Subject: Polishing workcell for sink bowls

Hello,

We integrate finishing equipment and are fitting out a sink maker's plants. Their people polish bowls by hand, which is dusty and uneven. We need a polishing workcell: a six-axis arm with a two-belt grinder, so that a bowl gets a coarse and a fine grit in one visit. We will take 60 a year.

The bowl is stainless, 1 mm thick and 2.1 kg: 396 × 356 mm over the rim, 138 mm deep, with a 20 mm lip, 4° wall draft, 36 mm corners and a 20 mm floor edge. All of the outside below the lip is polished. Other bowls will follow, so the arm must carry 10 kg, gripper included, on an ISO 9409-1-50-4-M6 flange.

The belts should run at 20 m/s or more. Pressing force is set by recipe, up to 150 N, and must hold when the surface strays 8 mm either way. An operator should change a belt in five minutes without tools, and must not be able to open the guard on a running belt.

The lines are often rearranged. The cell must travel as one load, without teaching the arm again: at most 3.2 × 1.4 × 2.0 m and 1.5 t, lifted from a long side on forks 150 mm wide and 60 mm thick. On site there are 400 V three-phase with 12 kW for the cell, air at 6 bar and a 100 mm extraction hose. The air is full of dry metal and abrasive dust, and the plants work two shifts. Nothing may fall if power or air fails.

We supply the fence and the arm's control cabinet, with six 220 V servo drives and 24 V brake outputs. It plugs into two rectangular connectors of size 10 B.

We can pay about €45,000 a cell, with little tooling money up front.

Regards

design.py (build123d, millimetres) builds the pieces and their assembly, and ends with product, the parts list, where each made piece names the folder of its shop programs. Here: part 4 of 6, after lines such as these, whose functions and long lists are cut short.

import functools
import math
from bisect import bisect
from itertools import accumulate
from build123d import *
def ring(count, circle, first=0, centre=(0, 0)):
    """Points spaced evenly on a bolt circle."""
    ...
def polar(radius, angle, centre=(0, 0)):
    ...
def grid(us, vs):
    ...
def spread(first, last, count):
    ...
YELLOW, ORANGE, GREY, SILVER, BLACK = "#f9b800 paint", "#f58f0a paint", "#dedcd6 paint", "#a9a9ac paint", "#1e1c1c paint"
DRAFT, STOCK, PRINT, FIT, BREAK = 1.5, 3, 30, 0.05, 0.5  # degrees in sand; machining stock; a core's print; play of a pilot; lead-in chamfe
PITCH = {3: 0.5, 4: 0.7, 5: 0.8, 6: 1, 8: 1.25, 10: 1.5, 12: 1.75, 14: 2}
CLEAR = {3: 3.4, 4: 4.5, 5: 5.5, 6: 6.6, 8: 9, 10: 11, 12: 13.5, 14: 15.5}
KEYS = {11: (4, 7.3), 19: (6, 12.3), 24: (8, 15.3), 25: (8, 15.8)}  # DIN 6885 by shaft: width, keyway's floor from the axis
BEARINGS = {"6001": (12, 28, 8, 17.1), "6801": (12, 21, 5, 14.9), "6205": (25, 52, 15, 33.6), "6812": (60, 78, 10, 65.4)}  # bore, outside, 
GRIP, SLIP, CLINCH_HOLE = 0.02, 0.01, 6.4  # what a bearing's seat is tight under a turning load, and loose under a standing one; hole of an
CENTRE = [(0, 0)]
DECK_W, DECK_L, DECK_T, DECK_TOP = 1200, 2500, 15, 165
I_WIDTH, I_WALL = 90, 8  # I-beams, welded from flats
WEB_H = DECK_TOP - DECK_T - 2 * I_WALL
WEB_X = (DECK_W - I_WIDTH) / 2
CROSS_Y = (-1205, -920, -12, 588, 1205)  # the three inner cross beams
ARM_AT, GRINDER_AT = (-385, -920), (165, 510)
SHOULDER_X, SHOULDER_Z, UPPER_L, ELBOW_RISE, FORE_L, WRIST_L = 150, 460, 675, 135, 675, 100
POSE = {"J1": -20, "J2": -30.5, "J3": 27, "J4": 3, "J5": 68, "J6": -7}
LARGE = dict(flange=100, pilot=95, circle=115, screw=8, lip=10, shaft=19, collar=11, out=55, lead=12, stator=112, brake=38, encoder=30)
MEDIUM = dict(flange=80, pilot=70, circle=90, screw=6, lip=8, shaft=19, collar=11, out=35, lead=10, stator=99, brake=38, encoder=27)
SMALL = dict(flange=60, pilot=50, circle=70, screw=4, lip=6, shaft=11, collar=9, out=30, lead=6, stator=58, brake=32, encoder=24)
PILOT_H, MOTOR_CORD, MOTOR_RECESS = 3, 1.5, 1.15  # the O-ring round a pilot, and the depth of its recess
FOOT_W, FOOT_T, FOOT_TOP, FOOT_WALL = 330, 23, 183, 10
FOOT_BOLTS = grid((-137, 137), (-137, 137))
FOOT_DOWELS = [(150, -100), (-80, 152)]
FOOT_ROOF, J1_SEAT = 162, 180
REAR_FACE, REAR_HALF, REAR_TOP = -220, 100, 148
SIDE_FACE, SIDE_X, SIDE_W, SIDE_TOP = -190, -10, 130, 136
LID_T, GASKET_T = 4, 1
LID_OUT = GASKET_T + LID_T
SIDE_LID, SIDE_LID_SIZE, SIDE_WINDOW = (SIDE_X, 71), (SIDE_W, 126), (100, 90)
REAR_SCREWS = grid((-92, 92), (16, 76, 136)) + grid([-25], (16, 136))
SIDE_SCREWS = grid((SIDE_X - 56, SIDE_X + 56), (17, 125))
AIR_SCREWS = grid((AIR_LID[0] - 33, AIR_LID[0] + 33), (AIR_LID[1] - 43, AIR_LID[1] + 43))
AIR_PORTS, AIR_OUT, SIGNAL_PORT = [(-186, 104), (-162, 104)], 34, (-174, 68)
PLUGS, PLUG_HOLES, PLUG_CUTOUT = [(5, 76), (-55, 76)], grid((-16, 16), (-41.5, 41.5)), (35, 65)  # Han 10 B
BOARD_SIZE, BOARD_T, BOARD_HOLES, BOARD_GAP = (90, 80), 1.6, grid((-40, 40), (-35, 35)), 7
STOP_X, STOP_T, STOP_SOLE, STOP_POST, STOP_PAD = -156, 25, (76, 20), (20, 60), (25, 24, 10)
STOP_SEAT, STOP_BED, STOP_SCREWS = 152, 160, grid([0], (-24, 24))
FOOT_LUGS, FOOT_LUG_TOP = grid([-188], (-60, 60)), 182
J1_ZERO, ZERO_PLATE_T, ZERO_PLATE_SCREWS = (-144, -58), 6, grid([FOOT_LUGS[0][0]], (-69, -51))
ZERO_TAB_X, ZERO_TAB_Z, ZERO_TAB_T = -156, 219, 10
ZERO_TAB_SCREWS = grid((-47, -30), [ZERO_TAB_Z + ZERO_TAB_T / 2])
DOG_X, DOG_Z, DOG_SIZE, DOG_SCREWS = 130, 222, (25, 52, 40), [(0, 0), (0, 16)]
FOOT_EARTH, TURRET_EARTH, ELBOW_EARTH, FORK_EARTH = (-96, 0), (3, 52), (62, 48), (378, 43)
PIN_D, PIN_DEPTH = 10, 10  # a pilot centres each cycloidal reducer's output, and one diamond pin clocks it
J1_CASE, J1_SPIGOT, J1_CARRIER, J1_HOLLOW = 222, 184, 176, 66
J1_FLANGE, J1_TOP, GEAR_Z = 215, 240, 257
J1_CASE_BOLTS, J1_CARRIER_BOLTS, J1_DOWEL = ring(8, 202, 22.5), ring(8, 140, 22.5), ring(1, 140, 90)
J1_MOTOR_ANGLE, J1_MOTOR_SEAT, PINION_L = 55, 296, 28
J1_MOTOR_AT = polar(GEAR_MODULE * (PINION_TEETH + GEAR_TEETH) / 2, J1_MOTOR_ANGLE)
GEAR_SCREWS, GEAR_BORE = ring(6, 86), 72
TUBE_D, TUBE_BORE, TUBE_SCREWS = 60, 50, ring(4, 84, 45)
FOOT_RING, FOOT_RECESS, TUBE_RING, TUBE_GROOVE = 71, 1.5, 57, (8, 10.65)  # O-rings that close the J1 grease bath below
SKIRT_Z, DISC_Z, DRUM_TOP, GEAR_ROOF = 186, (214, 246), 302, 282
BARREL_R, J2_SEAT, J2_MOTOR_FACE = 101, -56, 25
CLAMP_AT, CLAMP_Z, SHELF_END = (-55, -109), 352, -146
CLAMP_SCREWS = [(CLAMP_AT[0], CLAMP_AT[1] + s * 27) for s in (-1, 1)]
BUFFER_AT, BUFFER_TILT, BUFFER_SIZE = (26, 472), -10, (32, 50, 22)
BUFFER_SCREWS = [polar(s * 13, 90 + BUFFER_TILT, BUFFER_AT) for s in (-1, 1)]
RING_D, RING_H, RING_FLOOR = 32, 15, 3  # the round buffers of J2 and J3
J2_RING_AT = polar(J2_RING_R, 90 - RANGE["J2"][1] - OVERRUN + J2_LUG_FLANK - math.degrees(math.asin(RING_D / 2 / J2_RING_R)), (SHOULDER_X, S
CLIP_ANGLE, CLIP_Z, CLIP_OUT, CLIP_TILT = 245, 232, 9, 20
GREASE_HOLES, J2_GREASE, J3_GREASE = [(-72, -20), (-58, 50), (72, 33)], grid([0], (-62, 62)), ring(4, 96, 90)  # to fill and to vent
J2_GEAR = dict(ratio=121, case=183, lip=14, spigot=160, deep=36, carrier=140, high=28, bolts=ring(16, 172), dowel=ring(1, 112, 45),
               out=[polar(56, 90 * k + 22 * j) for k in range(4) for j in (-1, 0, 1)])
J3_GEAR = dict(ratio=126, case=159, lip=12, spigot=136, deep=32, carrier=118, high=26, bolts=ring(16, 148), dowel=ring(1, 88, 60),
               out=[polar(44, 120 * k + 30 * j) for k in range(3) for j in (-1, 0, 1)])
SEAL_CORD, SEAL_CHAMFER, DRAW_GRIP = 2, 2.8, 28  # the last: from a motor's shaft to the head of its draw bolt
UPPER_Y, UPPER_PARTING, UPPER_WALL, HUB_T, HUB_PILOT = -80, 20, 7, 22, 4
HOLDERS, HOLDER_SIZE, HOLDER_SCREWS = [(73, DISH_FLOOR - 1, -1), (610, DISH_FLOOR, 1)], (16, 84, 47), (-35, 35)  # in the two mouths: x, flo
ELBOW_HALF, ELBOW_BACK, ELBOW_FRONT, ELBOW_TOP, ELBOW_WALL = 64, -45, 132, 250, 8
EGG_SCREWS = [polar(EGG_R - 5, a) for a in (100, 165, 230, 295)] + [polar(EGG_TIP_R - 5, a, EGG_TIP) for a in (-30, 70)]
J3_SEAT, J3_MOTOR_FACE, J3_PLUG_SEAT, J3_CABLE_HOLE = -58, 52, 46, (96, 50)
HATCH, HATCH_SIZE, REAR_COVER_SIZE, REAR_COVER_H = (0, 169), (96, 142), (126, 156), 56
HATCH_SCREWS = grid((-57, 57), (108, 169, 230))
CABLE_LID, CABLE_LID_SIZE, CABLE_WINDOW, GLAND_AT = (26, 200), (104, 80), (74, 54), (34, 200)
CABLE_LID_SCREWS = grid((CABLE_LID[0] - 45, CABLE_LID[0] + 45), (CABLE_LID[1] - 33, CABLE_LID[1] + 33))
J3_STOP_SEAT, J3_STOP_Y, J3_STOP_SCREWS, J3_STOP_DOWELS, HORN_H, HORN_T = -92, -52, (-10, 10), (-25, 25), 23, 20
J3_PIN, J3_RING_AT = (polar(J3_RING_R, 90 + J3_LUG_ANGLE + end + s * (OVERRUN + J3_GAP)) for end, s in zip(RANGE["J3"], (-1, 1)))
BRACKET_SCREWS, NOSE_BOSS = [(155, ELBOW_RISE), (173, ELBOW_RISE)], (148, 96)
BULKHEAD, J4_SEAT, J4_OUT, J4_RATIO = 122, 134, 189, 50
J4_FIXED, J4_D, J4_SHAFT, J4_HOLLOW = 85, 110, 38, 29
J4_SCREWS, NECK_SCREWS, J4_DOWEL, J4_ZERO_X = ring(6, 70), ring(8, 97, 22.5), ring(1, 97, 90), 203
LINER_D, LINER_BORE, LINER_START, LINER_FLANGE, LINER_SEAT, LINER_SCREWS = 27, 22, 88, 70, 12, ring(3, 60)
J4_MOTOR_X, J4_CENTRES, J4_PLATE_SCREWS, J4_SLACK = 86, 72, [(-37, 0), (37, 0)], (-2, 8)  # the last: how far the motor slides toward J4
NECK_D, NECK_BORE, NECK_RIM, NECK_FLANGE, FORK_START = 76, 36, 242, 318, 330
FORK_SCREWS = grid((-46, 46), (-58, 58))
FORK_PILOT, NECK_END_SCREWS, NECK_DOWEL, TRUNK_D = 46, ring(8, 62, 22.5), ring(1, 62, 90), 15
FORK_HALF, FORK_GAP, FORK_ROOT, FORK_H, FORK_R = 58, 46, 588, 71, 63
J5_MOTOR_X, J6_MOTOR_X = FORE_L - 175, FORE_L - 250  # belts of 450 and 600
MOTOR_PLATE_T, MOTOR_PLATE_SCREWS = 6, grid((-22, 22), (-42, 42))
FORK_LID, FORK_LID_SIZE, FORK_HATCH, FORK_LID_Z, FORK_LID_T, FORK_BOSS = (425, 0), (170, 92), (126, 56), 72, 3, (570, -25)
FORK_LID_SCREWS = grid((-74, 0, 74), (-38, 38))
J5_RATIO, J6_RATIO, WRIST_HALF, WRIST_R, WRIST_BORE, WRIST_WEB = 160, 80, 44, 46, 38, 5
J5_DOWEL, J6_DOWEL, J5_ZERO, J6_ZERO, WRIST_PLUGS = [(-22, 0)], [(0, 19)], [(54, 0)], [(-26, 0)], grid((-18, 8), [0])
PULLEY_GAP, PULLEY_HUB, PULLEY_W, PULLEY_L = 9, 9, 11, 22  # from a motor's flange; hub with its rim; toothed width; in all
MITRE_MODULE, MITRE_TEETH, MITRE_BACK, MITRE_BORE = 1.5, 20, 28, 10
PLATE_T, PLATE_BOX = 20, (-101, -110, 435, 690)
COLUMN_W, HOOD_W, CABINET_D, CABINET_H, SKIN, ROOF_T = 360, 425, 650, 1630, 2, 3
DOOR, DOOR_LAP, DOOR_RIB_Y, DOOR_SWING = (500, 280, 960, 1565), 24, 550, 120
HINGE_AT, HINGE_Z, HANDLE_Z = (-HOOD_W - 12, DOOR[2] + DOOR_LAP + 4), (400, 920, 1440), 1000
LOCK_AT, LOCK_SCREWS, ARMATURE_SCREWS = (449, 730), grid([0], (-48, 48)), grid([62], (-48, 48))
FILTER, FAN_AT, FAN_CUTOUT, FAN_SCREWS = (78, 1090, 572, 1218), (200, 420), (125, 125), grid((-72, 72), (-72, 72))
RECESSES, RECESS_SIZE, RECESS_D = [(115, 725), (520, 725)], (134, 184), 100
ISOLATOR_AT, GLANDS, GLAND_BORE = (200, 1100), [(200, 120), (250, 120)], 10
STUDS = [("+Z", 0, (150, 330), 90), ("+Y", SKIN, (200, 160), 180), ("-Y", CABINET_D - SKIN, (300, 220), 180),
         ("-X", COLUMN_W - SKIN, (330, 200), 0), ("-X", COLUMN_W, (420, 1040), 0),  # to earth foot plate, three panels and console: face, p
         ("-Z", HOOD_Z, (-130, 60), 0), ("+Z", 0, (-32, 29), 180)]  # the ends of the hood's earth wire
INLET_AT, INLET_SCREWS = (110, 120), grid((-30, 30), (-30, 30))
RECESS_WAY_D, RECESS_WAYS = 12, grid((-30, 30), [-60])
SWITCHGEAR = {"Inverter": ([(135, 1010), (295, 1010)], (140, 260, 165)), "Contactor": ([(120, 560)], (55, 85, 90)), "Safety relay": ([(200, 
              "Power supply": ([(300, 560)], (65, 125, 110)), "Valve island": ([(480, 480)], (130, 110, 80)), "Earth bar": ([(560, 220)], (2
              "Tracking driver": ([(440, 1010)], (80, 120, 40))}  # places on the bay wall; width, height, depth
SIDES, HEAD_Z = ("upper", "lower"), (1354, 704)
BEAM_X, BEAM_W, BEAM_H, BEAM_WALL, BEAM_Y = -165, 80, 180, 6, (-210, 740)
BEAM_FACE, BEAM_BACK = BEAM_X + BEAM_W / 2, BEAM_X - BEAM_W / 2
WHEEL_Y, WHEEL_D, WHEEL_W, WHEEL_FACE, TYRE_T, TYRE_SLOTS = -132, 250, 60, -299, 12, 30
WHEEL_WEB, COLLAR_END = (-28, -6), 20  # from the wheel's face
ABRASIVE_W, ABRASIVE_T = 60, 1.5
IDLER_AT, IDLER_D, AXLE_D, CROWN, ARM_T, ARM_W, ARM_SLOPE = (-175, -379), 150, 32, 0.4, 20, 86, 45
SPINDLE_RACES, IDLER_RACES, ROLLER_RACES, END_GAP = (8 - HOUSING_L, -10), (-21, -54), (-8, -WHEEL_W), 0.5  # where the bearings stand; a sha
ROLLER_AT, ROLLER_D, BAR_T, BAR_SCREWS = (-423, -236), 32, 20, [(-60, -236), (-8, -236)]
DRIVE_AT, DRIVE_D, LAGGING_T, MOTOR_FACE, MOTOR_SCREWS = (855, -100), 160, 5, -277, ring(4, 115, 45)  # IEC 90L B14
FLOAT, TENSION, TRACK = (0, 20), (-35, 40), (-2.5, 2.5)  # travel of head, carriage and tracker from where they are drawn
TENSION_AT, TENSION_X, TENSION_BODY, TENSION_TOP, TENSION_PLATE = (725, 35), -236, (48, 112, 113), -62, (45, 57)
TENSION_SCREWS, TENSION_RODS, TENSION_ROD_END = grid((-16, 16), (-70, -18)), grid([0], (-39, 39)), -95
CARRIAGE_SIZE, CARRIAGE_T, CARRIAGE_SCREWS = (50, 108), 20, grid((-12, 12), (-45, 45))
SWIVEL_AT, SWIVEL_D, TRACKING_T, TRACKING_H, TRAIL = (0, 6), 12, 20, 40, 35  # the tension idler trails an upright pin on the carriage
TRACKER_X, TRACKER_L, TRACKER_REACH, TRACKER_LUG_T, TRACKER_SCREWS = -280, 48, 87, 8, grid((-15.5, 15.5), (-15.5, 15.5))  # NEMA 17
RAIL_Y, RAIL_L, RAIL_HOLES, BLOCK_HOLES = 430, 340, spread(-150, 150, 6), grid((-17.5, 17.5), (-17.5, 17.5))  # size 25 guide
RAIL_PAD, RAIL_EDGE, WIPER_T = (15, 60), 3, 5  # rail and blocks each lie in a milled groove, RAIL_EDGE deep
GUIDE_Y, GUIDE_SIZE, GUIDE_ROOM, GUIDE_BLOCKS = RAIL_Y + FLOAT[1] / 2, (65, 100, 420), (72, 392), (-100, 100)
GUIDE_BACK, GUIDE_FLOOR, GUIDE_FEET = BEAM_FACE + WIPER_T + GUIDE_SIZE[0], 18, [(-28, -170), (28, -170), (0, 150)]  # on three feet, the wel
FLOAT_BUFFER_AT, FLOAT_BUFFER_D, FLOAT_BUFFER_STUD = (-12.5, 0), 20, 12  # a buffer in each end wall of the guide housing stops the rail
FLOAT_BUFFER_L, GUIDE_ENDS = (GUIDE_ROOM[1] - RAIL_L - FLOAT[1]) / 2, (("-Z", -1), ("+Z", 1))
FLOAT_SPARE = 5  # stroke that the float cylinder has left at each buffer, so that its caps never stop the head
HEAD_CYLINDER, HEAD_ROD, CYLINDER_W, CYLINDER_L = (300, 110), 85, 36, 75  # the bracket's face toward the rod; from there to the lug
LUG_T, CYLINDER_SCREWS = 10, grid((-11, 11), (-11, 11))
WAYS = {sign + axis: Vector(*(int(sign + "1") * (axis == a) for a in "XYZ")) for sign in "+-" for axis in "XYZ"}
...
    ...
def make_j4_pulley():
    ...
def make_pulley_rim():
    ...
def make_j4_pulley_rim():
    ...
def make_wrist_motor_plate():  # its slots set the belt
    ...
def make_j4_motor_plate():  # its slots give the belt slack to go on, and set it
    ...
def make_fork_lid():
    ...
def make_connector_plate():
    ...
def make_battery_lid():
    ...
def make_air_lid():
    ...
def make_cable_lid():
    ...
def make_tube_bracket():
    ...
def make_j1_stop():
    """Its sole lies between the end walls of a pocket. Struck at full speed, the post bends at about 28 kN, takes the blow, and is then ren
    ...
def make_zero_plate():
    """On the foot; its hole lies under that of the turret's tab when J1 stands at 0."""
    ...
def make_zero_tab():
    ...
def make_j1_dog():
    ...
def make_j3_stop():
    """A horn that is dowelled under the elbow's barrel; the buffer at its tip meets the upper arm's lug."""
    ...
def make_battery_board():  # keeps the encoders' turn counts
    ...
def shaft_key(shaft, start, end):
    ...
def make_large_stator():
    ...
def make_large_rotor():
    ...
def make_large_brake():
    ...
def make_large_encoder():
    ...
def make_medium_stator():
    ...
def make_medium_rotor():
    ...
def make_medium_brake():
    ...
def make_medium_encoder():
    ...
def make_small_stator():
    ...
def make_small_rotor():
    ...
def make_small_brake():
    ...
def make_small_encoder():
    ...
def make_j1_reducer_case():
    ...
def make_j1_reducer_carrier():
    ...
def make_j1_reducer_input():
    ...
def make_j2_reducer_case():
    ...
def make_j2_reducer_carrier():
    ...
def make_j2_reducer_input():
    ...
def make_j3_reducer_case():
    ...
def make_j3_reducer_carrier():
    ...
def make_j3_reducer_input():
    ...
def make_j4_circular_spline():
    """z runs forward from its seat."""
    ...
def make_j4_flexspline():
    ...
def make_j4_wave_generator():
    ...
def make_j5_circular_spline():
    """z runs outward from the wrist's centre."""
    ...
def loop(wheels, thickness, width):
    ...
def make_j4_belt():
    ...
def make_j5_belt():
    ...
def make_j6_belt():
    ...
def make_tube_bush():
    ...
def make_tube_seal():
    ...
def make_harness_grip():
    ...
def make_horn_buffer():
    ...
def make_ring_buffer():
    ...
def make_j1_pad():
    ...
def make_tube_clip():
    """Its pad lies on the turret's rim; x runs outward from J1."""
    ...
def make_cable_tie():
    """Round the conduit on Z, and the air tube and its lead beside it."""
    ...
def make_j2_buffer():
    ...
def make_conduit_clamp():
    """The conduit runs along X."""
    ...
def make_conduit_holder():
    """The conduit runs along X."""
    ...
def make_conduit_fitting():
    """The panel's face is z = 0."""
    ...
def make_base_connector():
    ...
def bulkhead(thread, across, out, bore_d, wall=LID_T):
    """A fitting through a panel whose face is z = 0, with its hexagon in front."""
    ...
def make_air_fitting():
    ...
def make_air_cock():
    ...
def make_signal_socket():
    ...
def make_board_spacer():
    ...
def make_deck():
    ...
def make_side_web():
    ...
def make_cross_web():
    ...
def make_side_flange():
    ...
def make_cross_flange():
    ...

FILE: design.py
@made("mild steel S235", "#cfc6ac paint")
def make_roller_block():  # under the bar's tip; it keeps the work off the pin
    with BuildPart() as p:
        sawn(20, 15, 0, 65)
    return p.part


@made("steel C45", "blackened steel")
def make_roller_pin():
    end = BEAM_BACK - ARM_T - BAR_T - WHEEL_FACE
    with BuildPart() as p:
        turn([(BEARINGS["6001"][0] - SLIP, 0), (16, 1.5), (26, end)], start=END_GAP - WHEEL_W)
        tap("+Z", end, CENTRE, 8, 18)
        tap("-Z", END_GAP - WHEEL_W, CENTRE, 6, 14)
    return p.part


@made("steel C45", "steel")
def make_roller():
    _, seat_d, width, _ = BEARINGS["6001"]
    with BuildPart() as p:
        turn([(ROLLER_D, 0)], [(seat_d - GRIP / 2, width - WHEEL_W), (24, -width), (seat_d - GRIP / 2, 0)], start=-WHEEL_W, lead=0.3)
    return p.part


@made("mild steel S235", "blackened steel")
def make_roller_washer():
    with BuildPart() as p:
        turn([(16, 12)], [(CLEAR[6], 12)], lead=0)
    return p.part


# ======== Grinder: bought units
@bought("serrated rubber tyre 250x60 for a contact wheel, 70 Shore A", "black rubber", 520, material="rubber NBR")
def make_tyre():
    r = WHEEL_D / 2
    slot = Pos(r, 0, -WHEEL_W / 2) * Rot(28, 0, 0) * block(-8, 8, -5, 5, -WHEEL_W, WHEEL_W)
    with BuildPart() as p:
        turn([(WHEEL_D, 0)], [(WHEEL_D - 2 * TYRE_T + 0.1, 0)], start=-WHEEL_W, lead=0)
        cut(*(Rot(0, 0, 360 * k / TYRE_SLOTS) * slot for k in range(TYRE_SLOTS)))
    return p.part


@bought("crowned rubber lagging 160x150x60 for a drive wheel, 70 Shore A", "black rubber", 170, material="rubber NBR")
def make_lagging():
    with BuildPart() as p:
        turn([(DRIVE_D, 0)], [(DRIVE_D - 2 * LAGGING_T + 0.1, 0)], start=-WHEEL_W, lead=1, crown=CROWN)
    return p.part


def abrasive(roller):
    wheels = [(IDLER_AT, IDLER_D / 2), (DRIVE_AT, DRIVE_D / 2), (TENSION_AT, IDLER_D / 2), ((WHEEL_Y, 0), WHEEL_D / 2)]
    return loop(wheels + [(ROLLER_AT, ROLLER_D / 2)] * roller, ABRASIVE_T, ABRASIVE_W)


@bought("endless abrasive cloth belt 60x3200, grit P120", "#96504a plastic", 156, material="fabric")
def make_upper_belt():
    return abrasive(True)


@bought("endless abrasive cloth belt 60x3050, grit P320", "#96504a plastic", 132, material="fabric")
def make_lower_belt():
    return abrasive(False)


BELT_MOTOR = "three-phase induction motor 3 kW 400 V 2880 rpm, IEC 90L B14, IP55"


@bought(BELT_MOTOR, "#3c5f8c paint", 14000)
def make_belt_motor():
    with BuildPart() as p:
        turn([(176, -215), (150, -20), (140, 0), (95, 3)], [(0, -262), (24.1, -200), (82, -40), (30.1, -2), (60, 3)], start=-290, lead=0)
        add([Rot(0, 0, a) * block(70, 88, -2, 2, -214, -30) for a in range(0, 360, 20)])
        add(block(-42, 42, 70, 135, -286, -214))
        tap("+Z", 0, MOTOR_SCREWS, 8, 15)
    return p.part


@bought(BELT_MOTOR, "steel", 6000)
def make_belt_motor_rotor():
    with BuildPart() as p:
        turn([(24, -199.9), (81, -40.1), (30, 0), (24, 50)], start=-260, lead=0)
        add(shaft_key(24, 5, 45))
        tap("+Z", 50, CENTRE, 8, 19)
    return p.part


GUIDE = "linear guide HGR25, rail 340 with two HGH25CA blocks, double seals and scrapers"


@bought(GUIDE, "steel", 900)
def make_guide_rail():
    """It lies along X on z = 0."""
    waisted = [(11.5, 0), (11.5, 8), (8.5, 11), (8.5, 14), (11.5, 17), (11.5, 22)]
    with BuildPart() as p:
        add(prism(outline(waisted + [(-u, v) for u, v in waisted[::-1]]), -RAIL_L / 2, RAIL_L / 2, Plane.YZ))
        pierce("+Z", 22, grid(RAIL_HOLES, [0]), 11, 9)
        pierce("+Z", 22, grid(RAIL_HOLES, [0]), 7, 22)
    return p.part


@bought(GUIDE, "steel", 510)
def make_guide_block():
    inside = [(24, 40), (24, 5.5), (11.55, 5.5), (11.55, 8.05), (8.55, 11.05), (8.55, 13.95), (11.55, 16.95), (11.55, 22.05)]
    with BuildPart() as p:
        add(prism(outline(inside + [(-u, v) for u, v in inside[::-1]]), -42, 42, Plane.YZ))
        tap("+Z", 40, BLOCK_HOLES, 6, 10)
    return p.part


@bought("polyurethane stop buffer 20x16 on a steel plate with stud M6x12, 90 Shore A", "black plastic", 13, material="TPU", threads=male(6, FLOAT_BUFFER_STUD, PITCH[6]))
def make_float_buffer():  # its stud is set with thread locker
    with BuildPart() as p:
        turn([(6, 0), (FLOAT_BUFFER_D, FLOAT_BUFFER_L)], start=-FLOAT_BUFFER_STUD, lead=0)
    return p.part


FLOAT_UNIT = "compact low-friction air cylinder ISO 21287, bore 20, stroke 30, 6 bar, with extended rod and scraper"
TENSION_UNIT = "guided air cylinder, bore 32, stroke 75, 6 bar, with ball bushes, scrapers and a 24 V reed switch at full stroke"
TRACKER_UNIT = "stepper linear actuator NEMA 17, 24 V 1 A, 200 N, stroke 5, with self-locking lead screw, IP65"


def cylinder_room(bore_d, rod_d, travel):
    """Inside a unit whose front is z = 0, and whose rod stands out along +Z."""
    cut(rod(rod_d + 0.1, -14, 40), rod(bore_d, -26 - travel[1] + travel[0], -14))


def piston(bore_d, rod_d, out, left):
    """It has so much of its stroke left to push."""
    turn([(bore_d - 0.1, -14 - left), (rod_d, out)], start=-26 - left, lead=0)


@bought(FLOAT_UNIT, "aluminium", 190)
def make_float_cylinder():
    with BuildPart() as p:
        extrude(oblong((0, 0), (CYLINDER_W, CYLINDER_W), 4), -CYLINDER_L)
        cylinder_room(20, 10, (FLOAT[0] - FLOAT_SPARE, FLOAT[1] + FLOAT_SPARE))
        tap("+Z", 0, CYLINDER_SCREWS, 5, 12)
    return p.part


@bought(FLOAT_UNIT, "chrome", 80)
def make_float_piston():
    with BuildPart() as p:
        piston(20, 10, HEAD_ROD + LUG_T, FLOAT_SPARE)
        tap("+Z", HEAD_ROD + LUG_T, CENTRE, 6, 12)
    return p.part


@bought(TENSION_UNIT, "aluminium", 1480)
def make_tension_cylinder():
    width, length, high = TENSION_BODY
    with BuildPart() as p:
        extrude(oblong((0, 0), (width, length), 2), -high)
        cylinder_room(32, 16, TENSION)
        pierce("+Z", 0, TENSION_RODS, 16 + FIT, high)
        tap("+Y", length / 2, TENSION_SCREWS, 8, 14)
    return p.part


@bought(TENSION_UNIT, "chrome", 1070)
def make_tension_piston():
    low, top = TENSION_PLATE
    with BuildPart() as p:
        piston(32, 16, low, TENSION[1])
        add([prism(oblong((0, 0), (44, CARRIAGE_SIZE[1]), 2), low, top), *(rod(16, TENSION_ROD_END, low, point=at) for at in TENSION_RODS)])
        tap("+Z", top, CARRIAGE_SCREWS, 6, top - low, blind=False)
    return p.part


@bought(TRACKER_UNIT, BLACK, 340)
def make_tracker():
    with BuildPart() as p:
        extrude(oblong((0, 0), (42, 42), 4), -TRACKER_L)
        add([rod(22, 0, 2), rod(16, 2, 30)])
        cylinder_room(14, 8, TRACK)
        tap("+Z", 0, TRACKER_SCREWS, 3, 6)
    return p.part


@bought(TRACKER_UNIT, "chrome", 50)
def make_tracker_rod():
    with BuildPart() as p:
        piston(14, 8, TRACKER_REACH - 2, TRACK[1])
        add(barrel("Z", (0, 0), [(4, TRACKER_REACH - 2), (1, TRACKER_REACH)]))
    return p.part


@bought("shoulder screw ISO 7379 12x40, M10", "blackened steel", 60, material="alloy steel 42CrMo4", threads=male(10, 16))
def make_swivel_pin():
    with BuildPart() as p:
        turn([(10, 0), (SWIVEL_D - 0.04, TRACKING_H + 0.2), (18, TRACKING_H + 8.2)], start=-16, lead=0)
        cut(hexagon(6, TRACKING_H + 4, TRACKING_H + 9))
    return p.part


HINGE = "weld-on lift-off hinge 16x80 with a stop at 120 degrees"
GUARD_LOCK = "coded magnetic guard lock 24 V 0.5 A, 500 N, with two safety outputs and a latching magnet"


@bought(HINGE, GREY, 170, material="mild steel S235")
def make_hinge_pin():
    stop = [270 - DOOR_SWING - angle for angle in (0, 40)]
    with BuildPart() as p:
        add([rod(16, -40, 0), rod(10, 0, 30), block(0, -HOOD_W - HINGE_AT[0], 0, 30, -40, 0), prism(outline([(0, 0)] + [polar(15, a) for a in stop]), -40, 0)])
        add(prism(outline([polar(9, a) for a in stop] + [polar(15, a) for a in stop[::-1]]), 0, 10))
    return p.part


@bought(HINGE, GREY, 120, material="mild steel S235")
def make_hinge_eye():
    with BuildPart() as p:
        add([rod(16, 0, 40), block(0, -HOOD_W - SKIN - HINGE_AT[0], -34, 0, 0, 40)])
        cut(rod(10.1, 0, 32))
    return p.part


@bought("weld-on bow handle 160", GREY, 190, material="mild steel S235")
def make_door_handle():
    with BuildPart() as p:
        add([rod(14, -90, 90, "Y", (0, 45)), *(rod(12, 0, 45, point=(0, y)) for y in (-80, 80))])
    return p.part


@bought(GUARD_LOCK, "#f5c518 plastic", 520, material="PA6-GF30")
def make_guard_lock():
    with BuildPart() as p:
        add([prism(oblong((0, 0), (42, 80), 3), 0, 30), prism(oblong((0, 0), (24, 112), 3), 0, 3)])
        pierce("+Z", 3, LOCK_SCREWS, CLEAR[5], 3)
    return p.part


@bought("coded armature of a magnetic guard lock, on its bracket", "zinc steel", 480, material="mild steel S235")
def make_lock_armature():
    """It lies as the lock does: its foot stands on the door, and its plate covers the lock's poles."""
    foot = ARMATURE_SCREWS[0][0]
    with BuildPart() as p:
        add([prism(oblong((foot, 0), (24, 112), 3), SKIN, SKIN + 3), block(foot - 4, foot + 4, -30, 30, SKIN, 30), block(-21, foot + 4, -30, 30, 30, 38)])
        pierce("+Z", SKIN + 3, ARMATURE_SCREWS, CLEAR[5], 3)
    return p.part


@bought("filter fan 24 V 12 W, 100 m3/h, IP54, for a 125 cut-out", "#c8c8c4 plastic", 600, material="PC-ABS V0")
def make_filter_fan():  # keeps the column above the pressure of the shop
    with BuildPart() as p:
        add([prism(oblong((0, 0), (160, 160), 6), 0, 6), prism(oblong((0, 0), [side - 1 for side in FAN_CUTOUT], 4), -60, 0)])
        cut(rod(116, -60, -10), *(prism(oblong((0, y), (110, 8)), -10, 6) for y in spread(-48, 48, 9)))
        pierce("+Z", 6, FAN_SCREWS, CLEAR[5], 6)
    return p.part


@bought("filter mat G4 in a frame of flexible magnet strip, 494x128", "#3a3a3c plastic", 180, material="ferrite magnet")
def make_vent_filter():
    with BuildPart() as p:
        extrude(frame(*FILTER, 3), -8)
    return p.part


@bought("air quick coupling plug with side outlet for 8 mm tube, on an M12 stud", "chrome", 120, material="brass C360", threads=male(RECESS_WAY_D, 12))
def make_air_coupling():
    with BuildPart() as p:
        add([rod(RECESS_WAY_D, -12, 98), hexagon(17, 0, 10), rod(26, 62, 86)])
        cut(rod(7, 68, 98), rod(8, 0, 13, "Y", (0, 74)))
    return p.part


def control(head):
    """A 22 mm device in the console: head is its profile in front of the panel."""
    with BuildPart() as p:
        add([barrel("Z", (0, 0), head), rod(22, -45, 0)])
    return p.part


@bought("rocking push button 22 mm, 24 V, with a make contact to each side", "black plastic", 45, material="PA6", threads=male(22, 45, 1))
def make_push_button():
    return control([(15, 0), (15, 10), (11.5, 12), (11.5, 20)])


@bought("illuminated push button 22 mm, 24 V LED, metal bezel", "chrome", 50, material="zinc", threads=male(22, 45, 1))
def make_lit_button():
    return control([(15, 0), (15, 18), (11.5, 20), (11.5, 22)])


STOP_BUTTON = "emergency stop switch 22 mm, two break contacts 24 V 3 A, twist release"


@bought(STOP_BUTTON, "#f5c518 plastic", 90, material="PA6", threads=male(22, 50, 1))
def make_stop_switch():
    with BuildPart() as p:
        add([prism(oblong((0, 0), (58, 58), 5), 0, 26), rod(22, -50, 0)])
    return p.part


@bought(STOP_BUTTON, "#d01c14 plastic", 20, material="PA6")
def make_stop_knob():
    with BuildPart() as p:
        add(barrel("Z", (0, 0), [(14, 26), (14, 32), (28, 34), (28, 42), (20, 48)]))
    return p.part


@bought("main isolator switch, three-pole 400 V 25 A, lockable", "#d01c14 plastic", 180, material="PA6-GF30 V0", threads=male(22, 60, 1))
def make_isolator():
    with BuildPart() as p:
        add([prism(oblong((0, 0), (64, 64), 5), 0, 14), prism(oblong((0, 0), (12, 52), 4), 14, 34), rod(22, -60, 0)])
    return p.part


@bought("mains power inlet IEC 60309, five-pole 400 V 32 A, panel plug", "#c0281e plastic", 260, material="PA6 V0")
def make_mains_inlet():
    with BuildPart() as p:
        add([prism(oblong((0, 0), (75, 75), 6), 0, 6), rod(64, 6, 62), rod(54, -25, 0)])
        cut(rod(57, 16, 62))
        add([rod(6, 16, 56, point=pin) for pin in ring(5, 30, 90)])
        pierce("+Z", 6, INLET_SCREWS, CLEAR[5], 6)
    return p.part


@bought("cable gland M20 with lock nut", "black plastic", 15, material="PA6", threads=male(20, 14))
def make_gland():
    return bulkhead(20, 24, 24, GLAND_BORE, SKIN)


@bought("weld stud ISO 13918 PT M5x12", "zinc steel", 2, material="mild steel S235", threads=[{"male": True, "d": 5, "pitch": 0.8, "from": [0, 0, 1], "to": [0, 0, 12]}])
def make_earth_stud():
    with BuildPart() as p:
        turn([(6.5, 1), (5, 12)], lead=0)
    return p.part


@bought("earth lug, ring terminal M5 for 1.5 to 4 mm2", "zinc steel", 2, material="copper C110")
def make_earth_lug():
    with BuildPart() as p:
        add([rod(10, 0, 1), block(0, 12, -2.5, 2.5, 0, 1), rod(5.6, 9, 18, "X", (0, 2.8))])
        pierce("+Z", 1, CENTRE, 5.3, 1)
    return p.part


def switchgear(name):
    width, high, deep = SWITCHGEAR[name][1]
    with BuildPart() as p:
        extrude(oblong((0, 0), (width, high), 4), deep)
        extrude(oblong((0, 0), (width / 2, high + 28), 3), 3)
        pierce("+Z", 3, grid([0], (-high / 2 - 7, high / 2 + 7)), CLEAR[5], 3)
    return p.part


@bought("frequency inverter 4 kW 400 V 9 A with fan and safe torque off", "#4a4d52 plastic", 2800, material="PC-ABS V0")
def make_inverter():
    return switchgear("Inverter")


@bought("contactor with fuses, three-pole 400 V 25 A, 24 V coil", "#c8c8c4 plastic", 550, material="PA6-GF30 V0")
def make_contactor():
    return switchgear("Contactor")


@bought("safety relay, two channels, 24 V", "#f5c518 plastic", 300, material="PC V0")
def make_safety_relay():
    return switchgear("Safety relay")


@bought("power supply 400 V to 24 V 5 A with fuse", "aluminium", 700, material="aluminium 5052-H32")
def make_power_supply():
    return switchgear("Power supply")


@bought("valve island 24 V with four proportional regulators and four 5/2 valves", "aluminium", 1700, material="aluminium A380")
def make_valve_island():
    return switchgear("Valve island")


@bought("earth bar with ten screw terminals to 6 mm2", "brass", 110, material="brass C360")
def make_earth_bar():
    return switchgear("Earth bar")


@bought("two-channel stepper driver 24 V 2 A with jog inputs", "#4a4d52 plastic", 300, material="PC-ABS V0")
def make_tracking_driver():
    return switchgear("Tracking driver")


@bought("air filter regulator G1/4 with shut-off valve and gauge, 0.5 to 8 bar", "#2f5fa8 plastic", 350, material="aluminium A380")
def make_regulator():
    """Its bracket lies on z = 0, between its two screws."""
    with BuildPart() as p:
        add([prism(oblong((0, 0), (66, 20), 3), 0, 3), prism(oblong((0, -15), (36, 46), 4), 0, 70), rod(34, 5, 38, "Y", (0, 50)), rod(32, -105, -36, "Y", (0, 50)), rod(36, 68, 88, point=(0, -15))])
        pierce("+Z", 3, grid((-25, 25), [0]), CLEAR[5], 3)
    return p.part


FOOT = Pos(*ARM_AT, DECK_TOP) * Rot(0, 0, 90)
TURRET = FOOT * Rot(0, 0, POSE["J1"])
SHOULDER = TURRET * Pos(SHOULDER_X, 0, SHOULDER_Z)
UPPER = SHOULDER * Rot(0, POSE["J2"], 0) * Location(Plane((0, UPPER_Y, 0), x_dir=(0, 0, 1), z_dir=(0, -1, 0)))
ELBOW = SHOULDER * Rot(0, POSE["J2"], 0) * Pos(0, 0, UPPER_L) * Rot(0, POSE["J3"], 0)
NOSE = ELBOW * Pos(0, 0, ELBOW_RISE)
FORE = NOSE * Rot(POSE["J4"], 0, 0)
CHEEKS = FORE * Pos(FORE_L, 0, 0)
WRIST = CHEEKS * Rot(0, POSE["J5"], 0)
HAND = WRIST * Rot(POSE["J6"], 0, 0) * Rot(0, 90, 0)  # z along the tool's axis
TOOL = HAND * Pos(0, 0, WRIST_L)
GRINDER = Pos(*GRINDER_AT, DECK_TOP + PLATE_T)
HEADS = [GRINDER * Pos(0, 0, z) for z in HEAD_Z]

J1_MOTOR = TURRET * seat("-Z", J1_MOTOR_SEAT, J1_MOTOR_AT)
J1_PINION, J1_INPUT = J1_MOTOR * Rot(0, 0, -J1_MOTOR_ANGLE), TURRET * Rot(0, 0, J1_MOTOR_ANGLE)
PINION_END = J1_PINION * Pos(0, 0, MEDIUM["collar"] + PINION_L)
J2_MOTOR = SHOULDER * seat("-Y", J2_MOTOR_FACE) * Rot(0, 0, 90)
J2_UNIT, J2_OUTPUT = SHOULDER * seat("-Y", J2_SEAT), UPPER * Pos(0, 0, UPPER_Y - J2_SEAT)
MOUTHS = [UPPER * Pos(x, 0, floor) * Rot(0, 0, 90 - 90 * side) for x, floor, side in HOLDERS]
J3_MOTOR = ELBOW * seat("-Y", J3_MOTOR_FACE) * Rot(0, 0, 180)
J3_UNIT, J3_OUTPUT = ELBOW * seat("-Y", J3_SEAT), UPPER * Pos(UPPER_L, 0, UPPER_Y - J3_SEAT)
J4_MOTOR = NOSE * seat("+X", J4_MOTOR_X, (0, J4_CENTRES))
J4_PULLEY = NOSE * seat("+X", J4_MOTOR_X + PULLEY_GAP) * Rot(0, 0, 90)
J5_MOTOR = FORE * seat("+Y", FORK_HALF, (J5_MOTOR_X, 0)) * Rot(0, 0, 180)
J6_MOTOR = FORE * seat("-Y", -FORK_HALF, (J6_MOTOR_X, 0))
J5_UNIT, CROSS = CHEEKS * seat("+Y", 0), WRIST * seat("-Y", 0)
MITRE_CROSS, MITRE_TOOL = CROSS * Rot(0, 0, 180 / MITRE_TEETH), WRIST * seat("+X", 0)
WRIST_MOTORS = [J4_MOTOR * Rot(0, 0, 90), J5_MOTOR, J6_MOTOR]
PULLEYS = [at * Pos(0, 0, PULLEY_GAP) for at in WRIST_MOTORS] + [at * Pos(0, 0, FORK_HALF + PULLEY_GAP) for at in (J5_UNIT, MITRE_CROSS)]
BELT_MID = PULLEY_GAP + PULLEY_HUB + PULLEY_W / 2
COVERS = [FORE * seat(way, s * FORK_HALF) for way, s in (("+Y", 1), ("-Y", -1))]
BOARD = FOOT * seat("+Y", SIDE_FACE - GASKET_T, SIDE_LID)
FORK_LIDS = [FORE * seat(way, s * FORK_LID_Z, FORK_LID) for way, s in (("+Z", 1), ("-Z", -1))]
RINGS, HORN_TIP = [TURRET * seat("-Y", J2_SEAT, J2_RING_AT), ELBOW * seat("-Y", -ELBOW_HALF, J3_RING_AT)], ELBOW * seat("-Y", J3_STOP_Y - HORN_T / 2, J3_PIN)
CLIP = TURRET * Pos(0, 0, CLIP_Z) * Rot(0, 0, CLIP_ANGLE) * Rot(CLIP_TILT, 0, 0)
TIES = [UPPER * Pos(-46, 24, 86) * Rot(0, 0, -45) * Rot(0, 100, 150), ELBOW * Pos(6, -140, 3) * Rot(8, 0, -20)]

SPINDLES = [head * seat("+X", BEAM_FACE, (WHEEL_Y, 0)) for head in HEADS]
WHEELS, DRIVE_WHEELS = ([head * seat("+X", WHEEL_FACE, at) for head in HEADS] for at in ((WHEEL_Y, 0), DRIVE_AT))
IDLERS = [head * seat("+X", WHEEL_FACE, at) for at in (IDLER_AT, TENSION_AT) for head in HEADS]
BELT_MOTORS = [head * seat("-X", MOTOR_FACE, DRIVE_AT) for head in HEADS]
ROLLER = HEADS[0] * seat("+X", WHEEL_FACE, ROLLER_AT)
RAILS = [head * seat("+X", BEAM_FACE + RAIL_PAD[0] - RAIL_EDGE, (RAIL_Y, 0)) for head in HEADS]
BLOCKS = [rail * Pos(GUIDE_Y - RAIL_Y + y, 0, 0) for rail in RAILS for y in GUIDE_BLOCKS]
GUIDES = [head * seat("+Y", GUIDE_Y) for head in HEADS]
GUIDE_HOUSINGS = [at * Pos(GUIDE_BACK - GUIDE_SIZE[0] / 2, 0, 0) for at in GUIDES]
CYLINDERS = [head * seat("-Y", HEAD_CYLINDER[0] + LUG_T, (BEAM_X, HEAD_CYLINDER[1])) for head in HEADS]
TENSIONERS = [head * Pos(TENSION_X, BEAM_Y[1] - TENSION_BODY[1] / 2, TENSION_TOP) for head in HEADS]
CARRIAGES = [at * Pos(0, 0, TENSION_PLATE[1]) for at in TENSIONERS]
SWIVELS = [at * Pos(*SWIVEL_AT, CARRIAGE_T) for at in CARRIAGES]
TRACKERS = [head * seat("+Y", TENSION_AT[0] - AXLE_D / 2 - TRACKER_REACH, (TRACKER_X, TENSION_AT[1])) for head in HEADS]
HINGES, LOCK = [GRINDER * Pos(*HINGE_AT, z) for z in HINGE_Z], GRINDER * seat("-X", -HOOD_W, LOCK_AT)
AIR_WAY, AIR_INLET = (GRINDER * seat("+X", COLUMN_W - RECESS_D, at) for at in around(RECESSES[1], RECESS_WAYS))
EARTH_SCREWS = [FOOT * seat("-Z", FOOT_ROOF, FOOT_EARTH) * Rot(0, 0, 90), TURRET * seat("+Z", J1_MOTOR_SEAT, TURRET_EARTH) * Rot(0, 0, 90),
                ELBOW * seat("+Y", ELBOW_HALF, ELBOW_EARTH) * Rot(0, 0, 90), FORE * seat("+Y", FORK_HALF, FORK_EARTH) * Rot(0, 0, 90)]
EARTH_STUDS = [GRINDER * seat(way, level, at) * Rot(0, 0, angle) for way, level, at, angle in STUDS]
EARTHS = EARTH_SCREWS + [at * Pos(0, 0, 1) for at in EARTH_STUDS]
FLIP = Rot(180, 0, 0)
AXLE_ENDS = [at * Pos(0, 0, x - WHEEL_FACE) for at, x in zip(IDLERS, [BEAM_BACK] * 2 + [TENSION_X + TRACKING_T / 2] * 2)]
SHAFT_ENDS = ([at * Pos(0, 0, 5) for at in SPINDLES] + [at * seat("-Z", WHEEL_WEB[0]) for at in WHEELS] + [at * seat("-Z", IDLER_RACES[1]) for at in IDLERS]
              + [at * Pos(0, 0, 50.5) for at in BELT_MOTORS])


def on(link, way, level, points):
    return [link * at for at in seats(way, level, points)]


def radial(link, way, level, point, centre=(0, 0)):
    """The seat of a diamond pin: its X points away from the pilot or round dowel at centre."""
    return link * Location(Plane(spot(way, level, point), x_dir=spot(way, 0, point) - spot(way, 0, centre), z_dir=WAYS[way]))


def lying(origin, x_dir, z_dir):
    return Location(Plane(origin, x_dir=x_dir, z_dir=z_dir))


if __name__ == "__main__":
    assembly = Compound(children=[
        # Base
        Pos(0, 0, DECK_TOP - DECK_T) * make_deck(),  # Deck-1
        *[lying((s * WEB_X, 0, z), (1, 0, 0), (0, 1, 0)) * make_side_flange() for z in (I_WALL / 2, WEB_H + 1.5 * I_WALL) for s in (-1, 1)],  # Side flange
        *[seat("+X", s * WEB_X - I_WALL / 2, (0, I_WALL + WEB_H / 2)) * make_side_web() for s in (-1, 1)],  # Side web
        *[seat("+X", 0, (y, z)) * make_cross_flange() for z in (I_WALL / 2, WEB_H + 1.5 * I_WALL) for y in CROSS_Y],  # Cross flange
        *[seat("-Y", y + I_WALL / 2, (0, I_WALL + WEB_H / 2)) * make_cross_web() for y in CROSS_Y],  # Cross web
        # Foot
        FOOT * make_foot(),  # Foot-1
        *[at * washer("Foot washer", 14) for at in on(FOOT, "+Z", FOOT_T, FOOT_BOLTS)],  # Foot washer
        *[at * screw("Foot bolt", 14, 40) for at in on(FOOT, "+Z", FOOT_T + 2.5, FOOT_BOLTS)],  # Foot bolt
        FOOT * seat("+Z", 1 - DECK_T, FOOT_DOWELS[1]) * dowel("Foot dowel", 10, 30),  # Foot dowel-1
        radial(FOOT, "+Z", 0, *FOOT_DOWELS) * diamond("Foot diamond pin", 10, DECK_T - 1, 16),  # Foot diamond pin-1
        FOOT * seat("+X", REAR_FACE - GASKET_T) * make_connector_gasket(),  # Connector gasket-1
        FOOT * Pos(REAR_FACE - GASKET_T, 0, 0) * make_connector_plate(),  # Connector plate-1
        *[at * make_base_connector() for at in on(FOOT, "-X", REAR_FACE - LID_OUT, PLUGS)],  # Base connector
        *[at * screw("Connector screw", 4, 8) for plug in PLUGS for at in on(FOOT, "-X", REAR_FACE - LID_OUT - 4, around(plug, PLUG_HOLES))],  # Connector screw
        FOOT * seat("-Y", SIDE_FACE) * make_battery_gasket(),  # Battery gasket-1
        FOOT * Pos(0, SIDE_FACE - GASKET_T, 0) * make_battery_lid(),  # Battery lid-1
        *[at * make_board_spacer() for at in on(BOARD, "+Z", 0, BOARD_HOLES)],  # Board spacer
        BOARD * Pos(0, 0, BOARD_GAP) * make_battery_board(),  # Battery board-1
        *[at * screw("Board screw", 3, 12) for at in on(BOARD, "+Z", BOARD_GAP + BOARD_T, BOARD_HOLES)],  # Board screw
        FOOT * seat("-Y", REAR_HALF + GASKET_T) * make_air_gasket(),  # Air gasket-1
        FOOT * Pos(0, REAR_HALF + GASKET_T, 0) * make_air_lid(),  # Air lid-1
        *[at * make_air_fitting() for at in on(FOOT, "+Y", REAR_HALF + LID_OUT, AIR_PORTS)],  # Air fitting
        FOOT * seat("+Y", REAR_HALF + LID_OUT + AIR_OUT, AIR_PORTS[1]) * make_air_cock(),  # Air cock-1
        FOOT * seat("+Y", REAR_HALF + LID_OUT, SIGNAL_PORT) * make_signal_socket(),  # Signal socket-1
        *[at * lock_nut("Air nut", 14) for at in on(FOOT, "-Y", REAR_HALF + GASKET_T, AIR_PORTS)],  # Air nut
        FOOT * seat("-Y", REAR_HALF + GASKET_T, SIGNAL_PORT) * lock_nut("Socket nut", 20),  # Socket nut-1
        *[at * button("Lid screw", 4, 12) for at in on(FOOT, "-X", REAR_FACE - LID_OUT, REAR_SCREWS) + on(FOOT, "-Y", SIDE_FACE - LID_OUT, SIDE_SCREWS) + on(FOOT, "+Y", REAR_HALF + LID_OUT, AIR_SCREWS)],  # Lid screw
        FOOT * Pos(STOP_X, 0, STOP_SEAT) * make_j1_stop(),  # J1 stop-1
        *[at * screw("Stop screw", 12, 40) for at in on(FOOT, "+Z", STOP_SEAT + STOP_SOLE[1], around((STOP_X, 0), STOP_SCREWS))],  # Stop screw
        *[FOOT * seat(way, s * STOP_POST[0] / 2, (STOP_X, STOP_SEAT + STOP_POST[1] - STOP_PAD[1] / 2)) * make_j1_pad() for way, s in (("+Y", 1), ("-Y", -1))],  # J1 pad
        FOOT * Pos(0, 0, FOOT_LUG_TOP) * make_zero_plate(),  # Zero plate-1
        *[at * screw("Zero plate screw", 4, 12) for at in on(FOOT, "+Z", FOOT_LUG_TOP + ZERO_PLATE_T, ZERO_PLATE_SCREWS)],  # Zero plate screw
        FOOT * Pos(0, 0, FOOT_ROOF) * make_cable_tube(),  # Cable tube-1
        FOOT * Pos(0, 0, DRUM_TOP + 2) * make_tube_bush(),  # Tube bush-1

        *[at * screw("Tube screw", 5, 16) for at in on(FOOT, "-Z", FOOT_ROOF - 5, TUBE_SCREWS)],  # Tube screw
        FOOT * Pos(0, 0, FOOT_ROOF + sum(TUBE_GROOVE) / 2) * o_ring("Tube ring", TUBE_RING),  # Tube ring-1
        FOOT * Pos(0, 0, J1_SEAT - FOOT_RECESS / 2) * o_ring("Foot ring", FOOT_RING),  # Foot ring-1
        # J1
        FOOT * make_j1_reducer_carrier(),  # J1 reducer carrier-1
        *[at * screw("J1 carrier bolt", 10, 35) for at in on(FOOT, "-Z", FOOT_ROOF, J1_CARRIER_BOLTS)],  # J1 carrier bolt
        radial(FOOT, "-Z", J1_SEAT, *J1_DOWEL) * diamond("J1 dowel", PIN_D, PIN_DEPTH, PIN_DEPTH),  # J1 dowel-1
        TURRET * make_j1_reducer_case(),  # J1 reducer case-1
        *[at * screw("J1 case bolt", 8, 30) for at in on(TURRET, "-Z", SKIRT_Z + 11, J1_CASE_BOLTS)],  # J1 case bolt
        TURRET * Pos(0, 0, J1_FLANGE + 1) * o_ring("J1 seal", J1_SPIGOT),  # J1 seal-1
        J1_INPUT * make_j1_reducer_input(),  # J1 reducer input-1
        J1_INPUT * Pos(0, 0, GEAR_Z) * make_j1_gear(),  # J1 gear-1
        *[at * screw("Gear screw", 6, 20) for at in on(J1_INPUT, "+Z", GEAR_Z + 10, GEAR_SCREWS)],  # Gear screw
        TURRET * make_turret(),  # Turret-1
        TURRET * Pos(0, 0, GEAR_ROOF) * make_tube_seal(),  # Tube seal-1
        *[at * screw("Grease plug", 8, 10, "ISO4026") for at in on(TURRET, "+Z", DRUM_TOP + 2, GREASE_HOLES) + on(SHOULDER, "+Y", J2_MOTOR_FACE, J2_GREASE)],  # Grease plug
        PINION_END * FLIP * make_j1_pinion(),  # J1 pinion-1
        PINION_END * make_pinion_washer(),  # Pinion washer-1
        PINION_END * Pos(0, 0, 4) * lock_washer("Pinion lock washer", 6),  # Pinion lock washer-1
        PINION_END * Pos(0, 0, 5.8) * screw("Pinion screw", 6, 20),  # Pinion screw-1
        *[at * make_medium_stator() for at in (J1_MOTOR, J3_MOTOR)],  # Medium stator
        *[at * make_medium_rotor() for at in (J1_PINION, J3_MOTOR)],  # Medium rotor
        *[at * make_medium_brake() for at in (J1_MOTOR, J3_MOTOR)],  # Medium brake
        *[at * make_medium_encoder() for at in (J1_MOTOR, J3_MOTOR)],  # Medium encoder
        *[at * Pos(0, 0, MOTOR_RECESS / 2) * o_ring("Medium motor seal", MEDIUM["pilot"], MOTOR_CORD) for at in (J1_MOTOR, J3_MOTOR)],  # Medium motor seal
        *[at * screw("J1 motor bolt", 6, 16) for at in on(J1_MOTOR, "-Z", -MEDIUM["lip"], ring(4, MEDIUM["circle"], 45))],  # J1 motor bolt
        J2_MOTOR * make_large_stator(),  # Large stator-1
        J2_MOTOR * make_large_rotor(),  # Large rotor-1
        J2_MOTOR * make_large_brake(),  # Large brake-1
        J2_MOTOR * make_large_encoder(),  # Large encoder-1
        J2_MOTOR * Pos(0, 0, MOTOR_RECESS / 2) * o_ring("Large motor seal", LARGE["pilot"], MOTOR_CORD),  # Large motor seal-1
        *[at * screw("Large motor bolt", 8, 22) for at in on(J2_MOTOR, "-Z", -LARGE["lip"], ring(4, LARGE["circle"], 45))],  # Large motor bolt
        TURRET * Pos(DOG_X + DOG_SIZE[2] / 2, 0, DOG_Z) * make_j1_dog(),  # J1 dog-1
        *[at * screw("Dog screw", 8, 50) for at in on(TURRET, "+X", DOG_X + DOG_SIZE[2], around((0, DOG_Z), DOG_SCREWS))],  # Dog screw
        TURRET * Pos(*CLAMP_AT, DRUM_TOP) * make_conduit_clamp(),  # Conduit clamp-1
        *[at * screw("Clamp screw", 6, 20) for at in on(TURRET, "+Z", DRUM_TOP + 10, CLAMP_SCREWS)],  # Clamp screw
        TURRET * seat("-Y", J2_SEAT, BUFFER_AT) * Rot(0, 0, BUFFER_TILT) * make_j2_buffer(),  # J2 buffer-1
        *[at * screw("Buffer screw", 6, 20) for at in on(TURRET, "-Y", J2_SEAT - 12, BUFFER_SCREWS)],  # Buffer screw
        *[at * make_ring_buffer() for at in RINGS],  # Ring buffer
        *[at * Pos(0, 0, RING_FLOOR) * screw("Ring screw", 12, 20, finish=YELLOW) for at in RINGS],  # Ring screw
        TURRET * make_zero_tab(),  # Zero tab-1
        *[at * screw("Zero tab screw", 4, 30) for at in on(TURRET, "-X", ZERO_TAB_X, ZERO_TAB_SCREWS)],  # Zero tab screw
        CLIP * make_tube_clip(),  # Tube clip-1
        # J2 and the upper arm
        J2_UNIT * make_j2_reducer_case(),  # J2 reducer case-1
        J2_OUTPUT * make_j2_reducer_carrier(),  # J2 reducer carrier-1
        J2_UNIT * Rot(0, 0, 90) * make_j2_reducer_input(),  # J2 reducer input-1
        *[at * Pos(0, 0, size["out"] + DRAW_GRIP) * screw("Draw bolt", 6, 40) for at, size in ((J2_MOTOR, LARGE), (J3_MOTOR, MEDIUM))],  # Draw bolt
        J2_UNIT * Pos(0, 0, -1) * o_ring("J2 seal", J2_GEAR["spigot"]),  # J2 seal-1
        *[at * screw("J2 case bolt", 6, 25, finish=YELLOW) for at in on(J2_UNIT, "+Z", J2_GEAR["lip"], J2_GEAR["bolts"])],  # J2 case bolt
        UPPER * make_upper_arm(),  # Upper arm-1
        *[radial(at, "+Z", gear["high"], *gear["dowel"]) * diamond("Output dowel", PIN_D, PIN_DEPTH, PIN_DEPTH) for at, gear in ((J2_OUTPUT, J2_GEAR), (J3_OUTPUT, J3_GEAR))],  # Output dowel
        *[at * washer("J2 output washer", 10, YELLOW) for at in on(UPPER, "+Z", HUB_T, J2_GEAR["out"])],  # J2 output washer
        *[at * screw("J2 output bolt", 10, 40, finish=YELLOW) for at in on(UPPER, "+Z", HUB_T + 2, J2_GEAR["out"])],  # J2 output bolt
        *[at * washer("J3 output washer", 10, YELLOW) for at in on(UPPER, "+Z", HUB_T, around((UPPER_L, 0), J3_GEAR["out"]))],  # J3 output washer
        *[at * screw("J3 output bolt", 10, 40, finish=YELLOW) for at in on(UPPER, "+Z", HUB_T + 2, around((UPPER_L, 0), J3_GEAR["out"]))],  # J3 output bolt
        *[at * make_conduit_holder() for at in MOUTHS],  # Conduit holder
        *[at * screw("Holder screw", 5, 25) for mouth in MOUTHS for at in on(mouth, "+Z", 16, grid([0], HOLDER_SCREWS))],  # Holder screw
        *[at * make_cable_tie() for at in TIES],  # Cable tie
        # J3 and the elbow
        ELBOW * make_elbow(),  # Elbow-1
        J3_UNIT * make_j3_reducer_case(),  # J3 reducer case-1
        J3_OUTPUT * make_j3_reducer_carrier(),  # J3 reducer carrier-1
        J3_UNIT * Rot(0, 0, 180) * make_j3_reducer_input(),  # J3 reducer input-1
        J3_UNIT * Pos(0, 0, -1) * o_ring("J3 seal", J3_GEAR["spigot"]),  # J3 seal-1
        *[at * screw("J3 case bolt", 6, 22, finish=YELLOW) for at in on(J3_UNIT, "+Z", J3_GEAR["lip"], J3_GEAR["bolts"])],  # J3 case bolt
        *[at * screw("J3 grease plug", 8, 10, "ISO4026") for at in on(ELBOW, "+Y", J3_PLUG_SEAT - 1, J3_GREASE)],  # J3 grease plug
        *[at * screw("J3 motor bolt", 6, 18) for at in on(J3_MOTOR, "-Z", -MEDIUM["lip"], ring(4, MEDIUM["circle"], 45))],  # J3 motor bolt
        ELBOW * seat("-Y", ELBOW_HALF + GASKET_T) * make_motor_gasket(),  # Motor gasket-1
        ELBOW * seat("+Y", ELBOW_HALF + GASKET_T) * make_motor_cover(),  # Motor cover-1
        *[at * screw("Motor cover screw", 4, 14, finish=YELLOW) for at in on(ELBOW, "+Y", ELBOW_HALF + GASKET_T + 6, EGG_SCREWS)],  # Motor cover screw
        ELBOW * seat("+X", ELBOW_BACK - GASKET_T) * make_elbow_gasket(),  # Elbow gasket-1
        ELBOW * seat("-X", ELBOW_BACK - GASKET_T, HATCH) * make_elbow_cover(),  # Elbow cover-1
        *[at * screw("Elbow cover screw", 4, 14, finish=YELLOW) for at in on(ELBOW, "-X", ELBOW_BACK - GASKET_T - 6, HATCH_SCREWS)],  # Elbow cover screw
        ELBOW * seat("-Y", -ELBOW_HALF) * make_cable_gasket(),  # Cable gasket-1
        ELBOW * Pos(0, -ELBOW_HALF - GASKET_T, 0) * make_cable_lid(),  # Cable lid-1
        *[at * button("Cable lid screw", 4, 12) for at in on(ELBOW, "-Y", -ELBOW_HALF - LID_OUT, CABLE_LID_SCREWS)],  # Cable lid screw
        ELBOW * seat("-Y", -ELBOW_HALF - LID_OUT, GLAND_AT) * make_conduit_fitting(),  # Conduit fitting-1
        ELBOW * seat("+Y", -ELBOW_HALF - GASKET_T, GLAND_AT) * lock_nut("Conduit nut", 40),  # Conduit nut-1
        ELBOW * seat("-Y", -ELBOW_HALF, NOSE_BOSS) * screw("Boss screw", 6, 10, finish=YELLOW),  # Boss screw-1
        ELBOW * Pos(0, -ELBOW_HALF, 0) * make_tube_bracket(),  # Tube bracket-1
        *[at * screw("Bracket screw", 5, 14) for at in on(ELBOW, "-Y", -ELBOW_HALF - 6, BRACKET_SCREWS)],  # Bracket screw
        ELBOW * Pos(0, J3_STOP_Y, 0) * make_j3_stop(),  # J3 stop-1
        *[at * screw("J3 stop screw", 8, 35) for at in on(ELBOW, "-Z", J3_STOP_SEAT - HORN_H, grid(J3_STOP_SCREWS, [J3_STOP_Y]))],  # J3 stop screw
        ELBOW * seat("-Z", J3_STOP_SEAT + 12, (J3_STOP_DOWELS[0], J3_STOP_Y)) * dowel("J3 stop dowel", 8, 30),  # J3 stop dowel-1
        ELBOW * seat("-Z", J3_STOP_SEAT, (J3_STOP_DOWELS[1], J3_STOP_Y)) * diamond("J3 stop diamond pin", 8, 12, 8),  # J3 stop diamond pin-1
        HORN_TIP * make_horn_buffer(),  # Horn buffer-1
        HORN_TIP * Pos(0, 0, RING_FLOOR) * screw("J3 stop pin", 12, 20),  # J3 stop pin-1
        # J4
        NOSE * seat("+X", J4_SEAT) * make_j4_circular_spline(),  # J4 circular spline-1
        FORE * seat("+X", J4_SEAT) * make_j4_flexspline(),  # J4 flexspline-1
        NOSE * seat("+X", J4_SEAT) * Rot(0, 0, 90) * make_j4_wave_generator(),  # J4 wave generator-1
        *[at * screw("J4 bolt", 5, 20) for at in on(NOSE, "-X", BULKHEAD, J4_SCREWS)],  # J4 bolt
        J4_PULLEY * make_j4_pulley(),  # J4 pulley-1
        J4_PULLEY * Pos(0, 0, PULLEY_L - 2) * make_j4_pulley_rim(),  # J4 pulley rim-1
        J4_PULLEY * seat("+X", J4_SHAFT / 2 + 5.5, (0, 4)) * screw("J4 set screw", 4, 6, "ISO4026"),  # J4 set screw-1
        J4_MOTOR * make_j4_motor_plate(),  # J4 motor plate-1
        *[at * washer("J4 plate washer", 5) for at in on(J4_MOTOR, "-Z", 0, J4_PLATE_SCREWS)],  # J4 plate washer
        *[at * screw("J4 plate screw", 5, 16) for at in on(J4_MOTOR, "-Z", -1, J4_PLATE_SCREWS)],  # J4 plate screw
        NOSE * seat("+X", J4_MOTOR_X + BELT_MID) * Rot(0, 0, 90) * make_j4_belt(),  # J4 belt-1
        *[at * make_small_stator() for at in WRIST_MOTORS],  # Small stator
        *[at * make_small_rotor() for at in WRIST_MOTORS],  # Small rotor
        *[at * make_small_brake() for at in WRIST_MOTORS],  # Small brake
        *[at * make_small_encoder() for at in WRIST_MOTORS],  # Small encoder
        *[at * screw("Small motor screw", 4, 12) for motor in WRIST_MOTORS for at in on(motor, "-Z", -SMALL["lip"], ring(4, SMALL["circle"], 45))],  # Small motor screw
        *[at * make_pulley() for at in PULLEYS],  # Pulley
        *[at * Pos(0, 0, PULLEY_L - 2) * make_pulley_rim() for at in PULLEYS],  # Pulley rim
        *[at * seat("+X", KEYS[SMALL["shaft"]][1] + 4.8, (0, 4)) * screw("Pulley set screw", 4, 5, "ISO4026") for at in PULLEYS],  # Pulley set screw
        # Forearm
        FORE * seat("+X", J4_OUT) * make_neck(),  # Neck-1
        *[at * screw("Neck bolt", 5, 60, finish=YELLOW) for at in on(FORE, "+X", NECK_RIM, NECK_SCREWS)],  # Neck bolt
        radial(FORE, "+X", J4_OUT, *J4_DOWEL) * diamond("J4 dowel", 5, 8, 8),  # J4 dowel-1
        FORE * seat("+X", J4_OUT) * make_j4_liner(),  # J4 liner-1
        *[at * screw("Liner screw", 4, 12) for at in on(FORE, "-X", J4_OUT + LINER_SEAT - 4, LINER_SCREWS)],  # Liner screw
        FORE * seat("+X", NECK_FLANGE - 2) * make_harness_grip(),  # Harness grip-1
        FORE * seat("+X", NECK_FLANGE) * make_neck_flange(),  # Neck flange-1
        *[at * screw("Neck flange screw", 6, 20) for at in on(FORE, "+X", FORK_START - 6.5, NECK_END_SCREWS)],  # Neck flange screw
        radial(FORE, "+X", NECK_FLANGE, *NECK_DOWEL) * diamond("Neck dowel", 5, 8, 20),  # Neck dowel-1
        FORE * make_fork(),  # Fork-1
        *[at * screw("Fork bolt", 8, 25, finish=YELLOW) for at in on(FORE, "-X", NECK_FLANGE, FORK_SCREWS)],  # Fork bolt
        *[at * make_fork_gasket() for at in FORK_LIDS],  # Fork gasket
        *[at * Pos(0, 0, GASKET_T) * make_fork_lid() for at in FORK_LIDS],  # Fork lid
        *[at * screw("Fork lid screw", 4, 10, "ISO7380", YELLOW) for lid in FORK_LIDS for at in on(lid, "+Z", GASKET_T + FORK_LID_T, FORK_LID_SCREWS)],  # Fork lid screw
        *[at * make_wrist_motor_plate() for at in (J5_MOTOR, J6_MOTOR)],  # Wrist motor plate
        *[at * screw("Motor plate screw", 4, 12) for motor in (J5_MOTOR, J6_MOTOR) for at in on(motor, "+Z", MOTOR_PLATE_T, MOTOR_PLATE_SCREWS)],  # Motor plate screw
        J5_MOTOR * Pos(0, 0, BELT_MID) * Rot(0, 0, 180) * make_j5_belt(),  # J5 belt-1
        J6_MOTOR * Pos(0, 0, BELT_MID) * make_j6_belt(),  # J6 belt-1
        *[at * make_forearm_gasket() for at in COVERS],  # Forearm gasket
        *[at * Pos(0, 0, GASKET_T) * make_forearm_cover() for at in COVERS],  # Forearm cover
        *[at * screw("Forearm cover screw", 4, 14, finish=YELLOW) for side in COVERS for at in on(side, "+Z", GASKET_T + 6, cover_screws())],  # Forearm cover screw
        # Wrist
        WRIST * make_wrist(),  # Wrist-1
        *[at * screw("Wrist plug", 6, 8, "ISO4026") for at in on(WRIST, "-X", 1 - WRIST_R, WRIST_PLUGS)],  # Wrist plug
        J5_UNIT * make_j5_circular_spline(),  # J5 circular spline-1
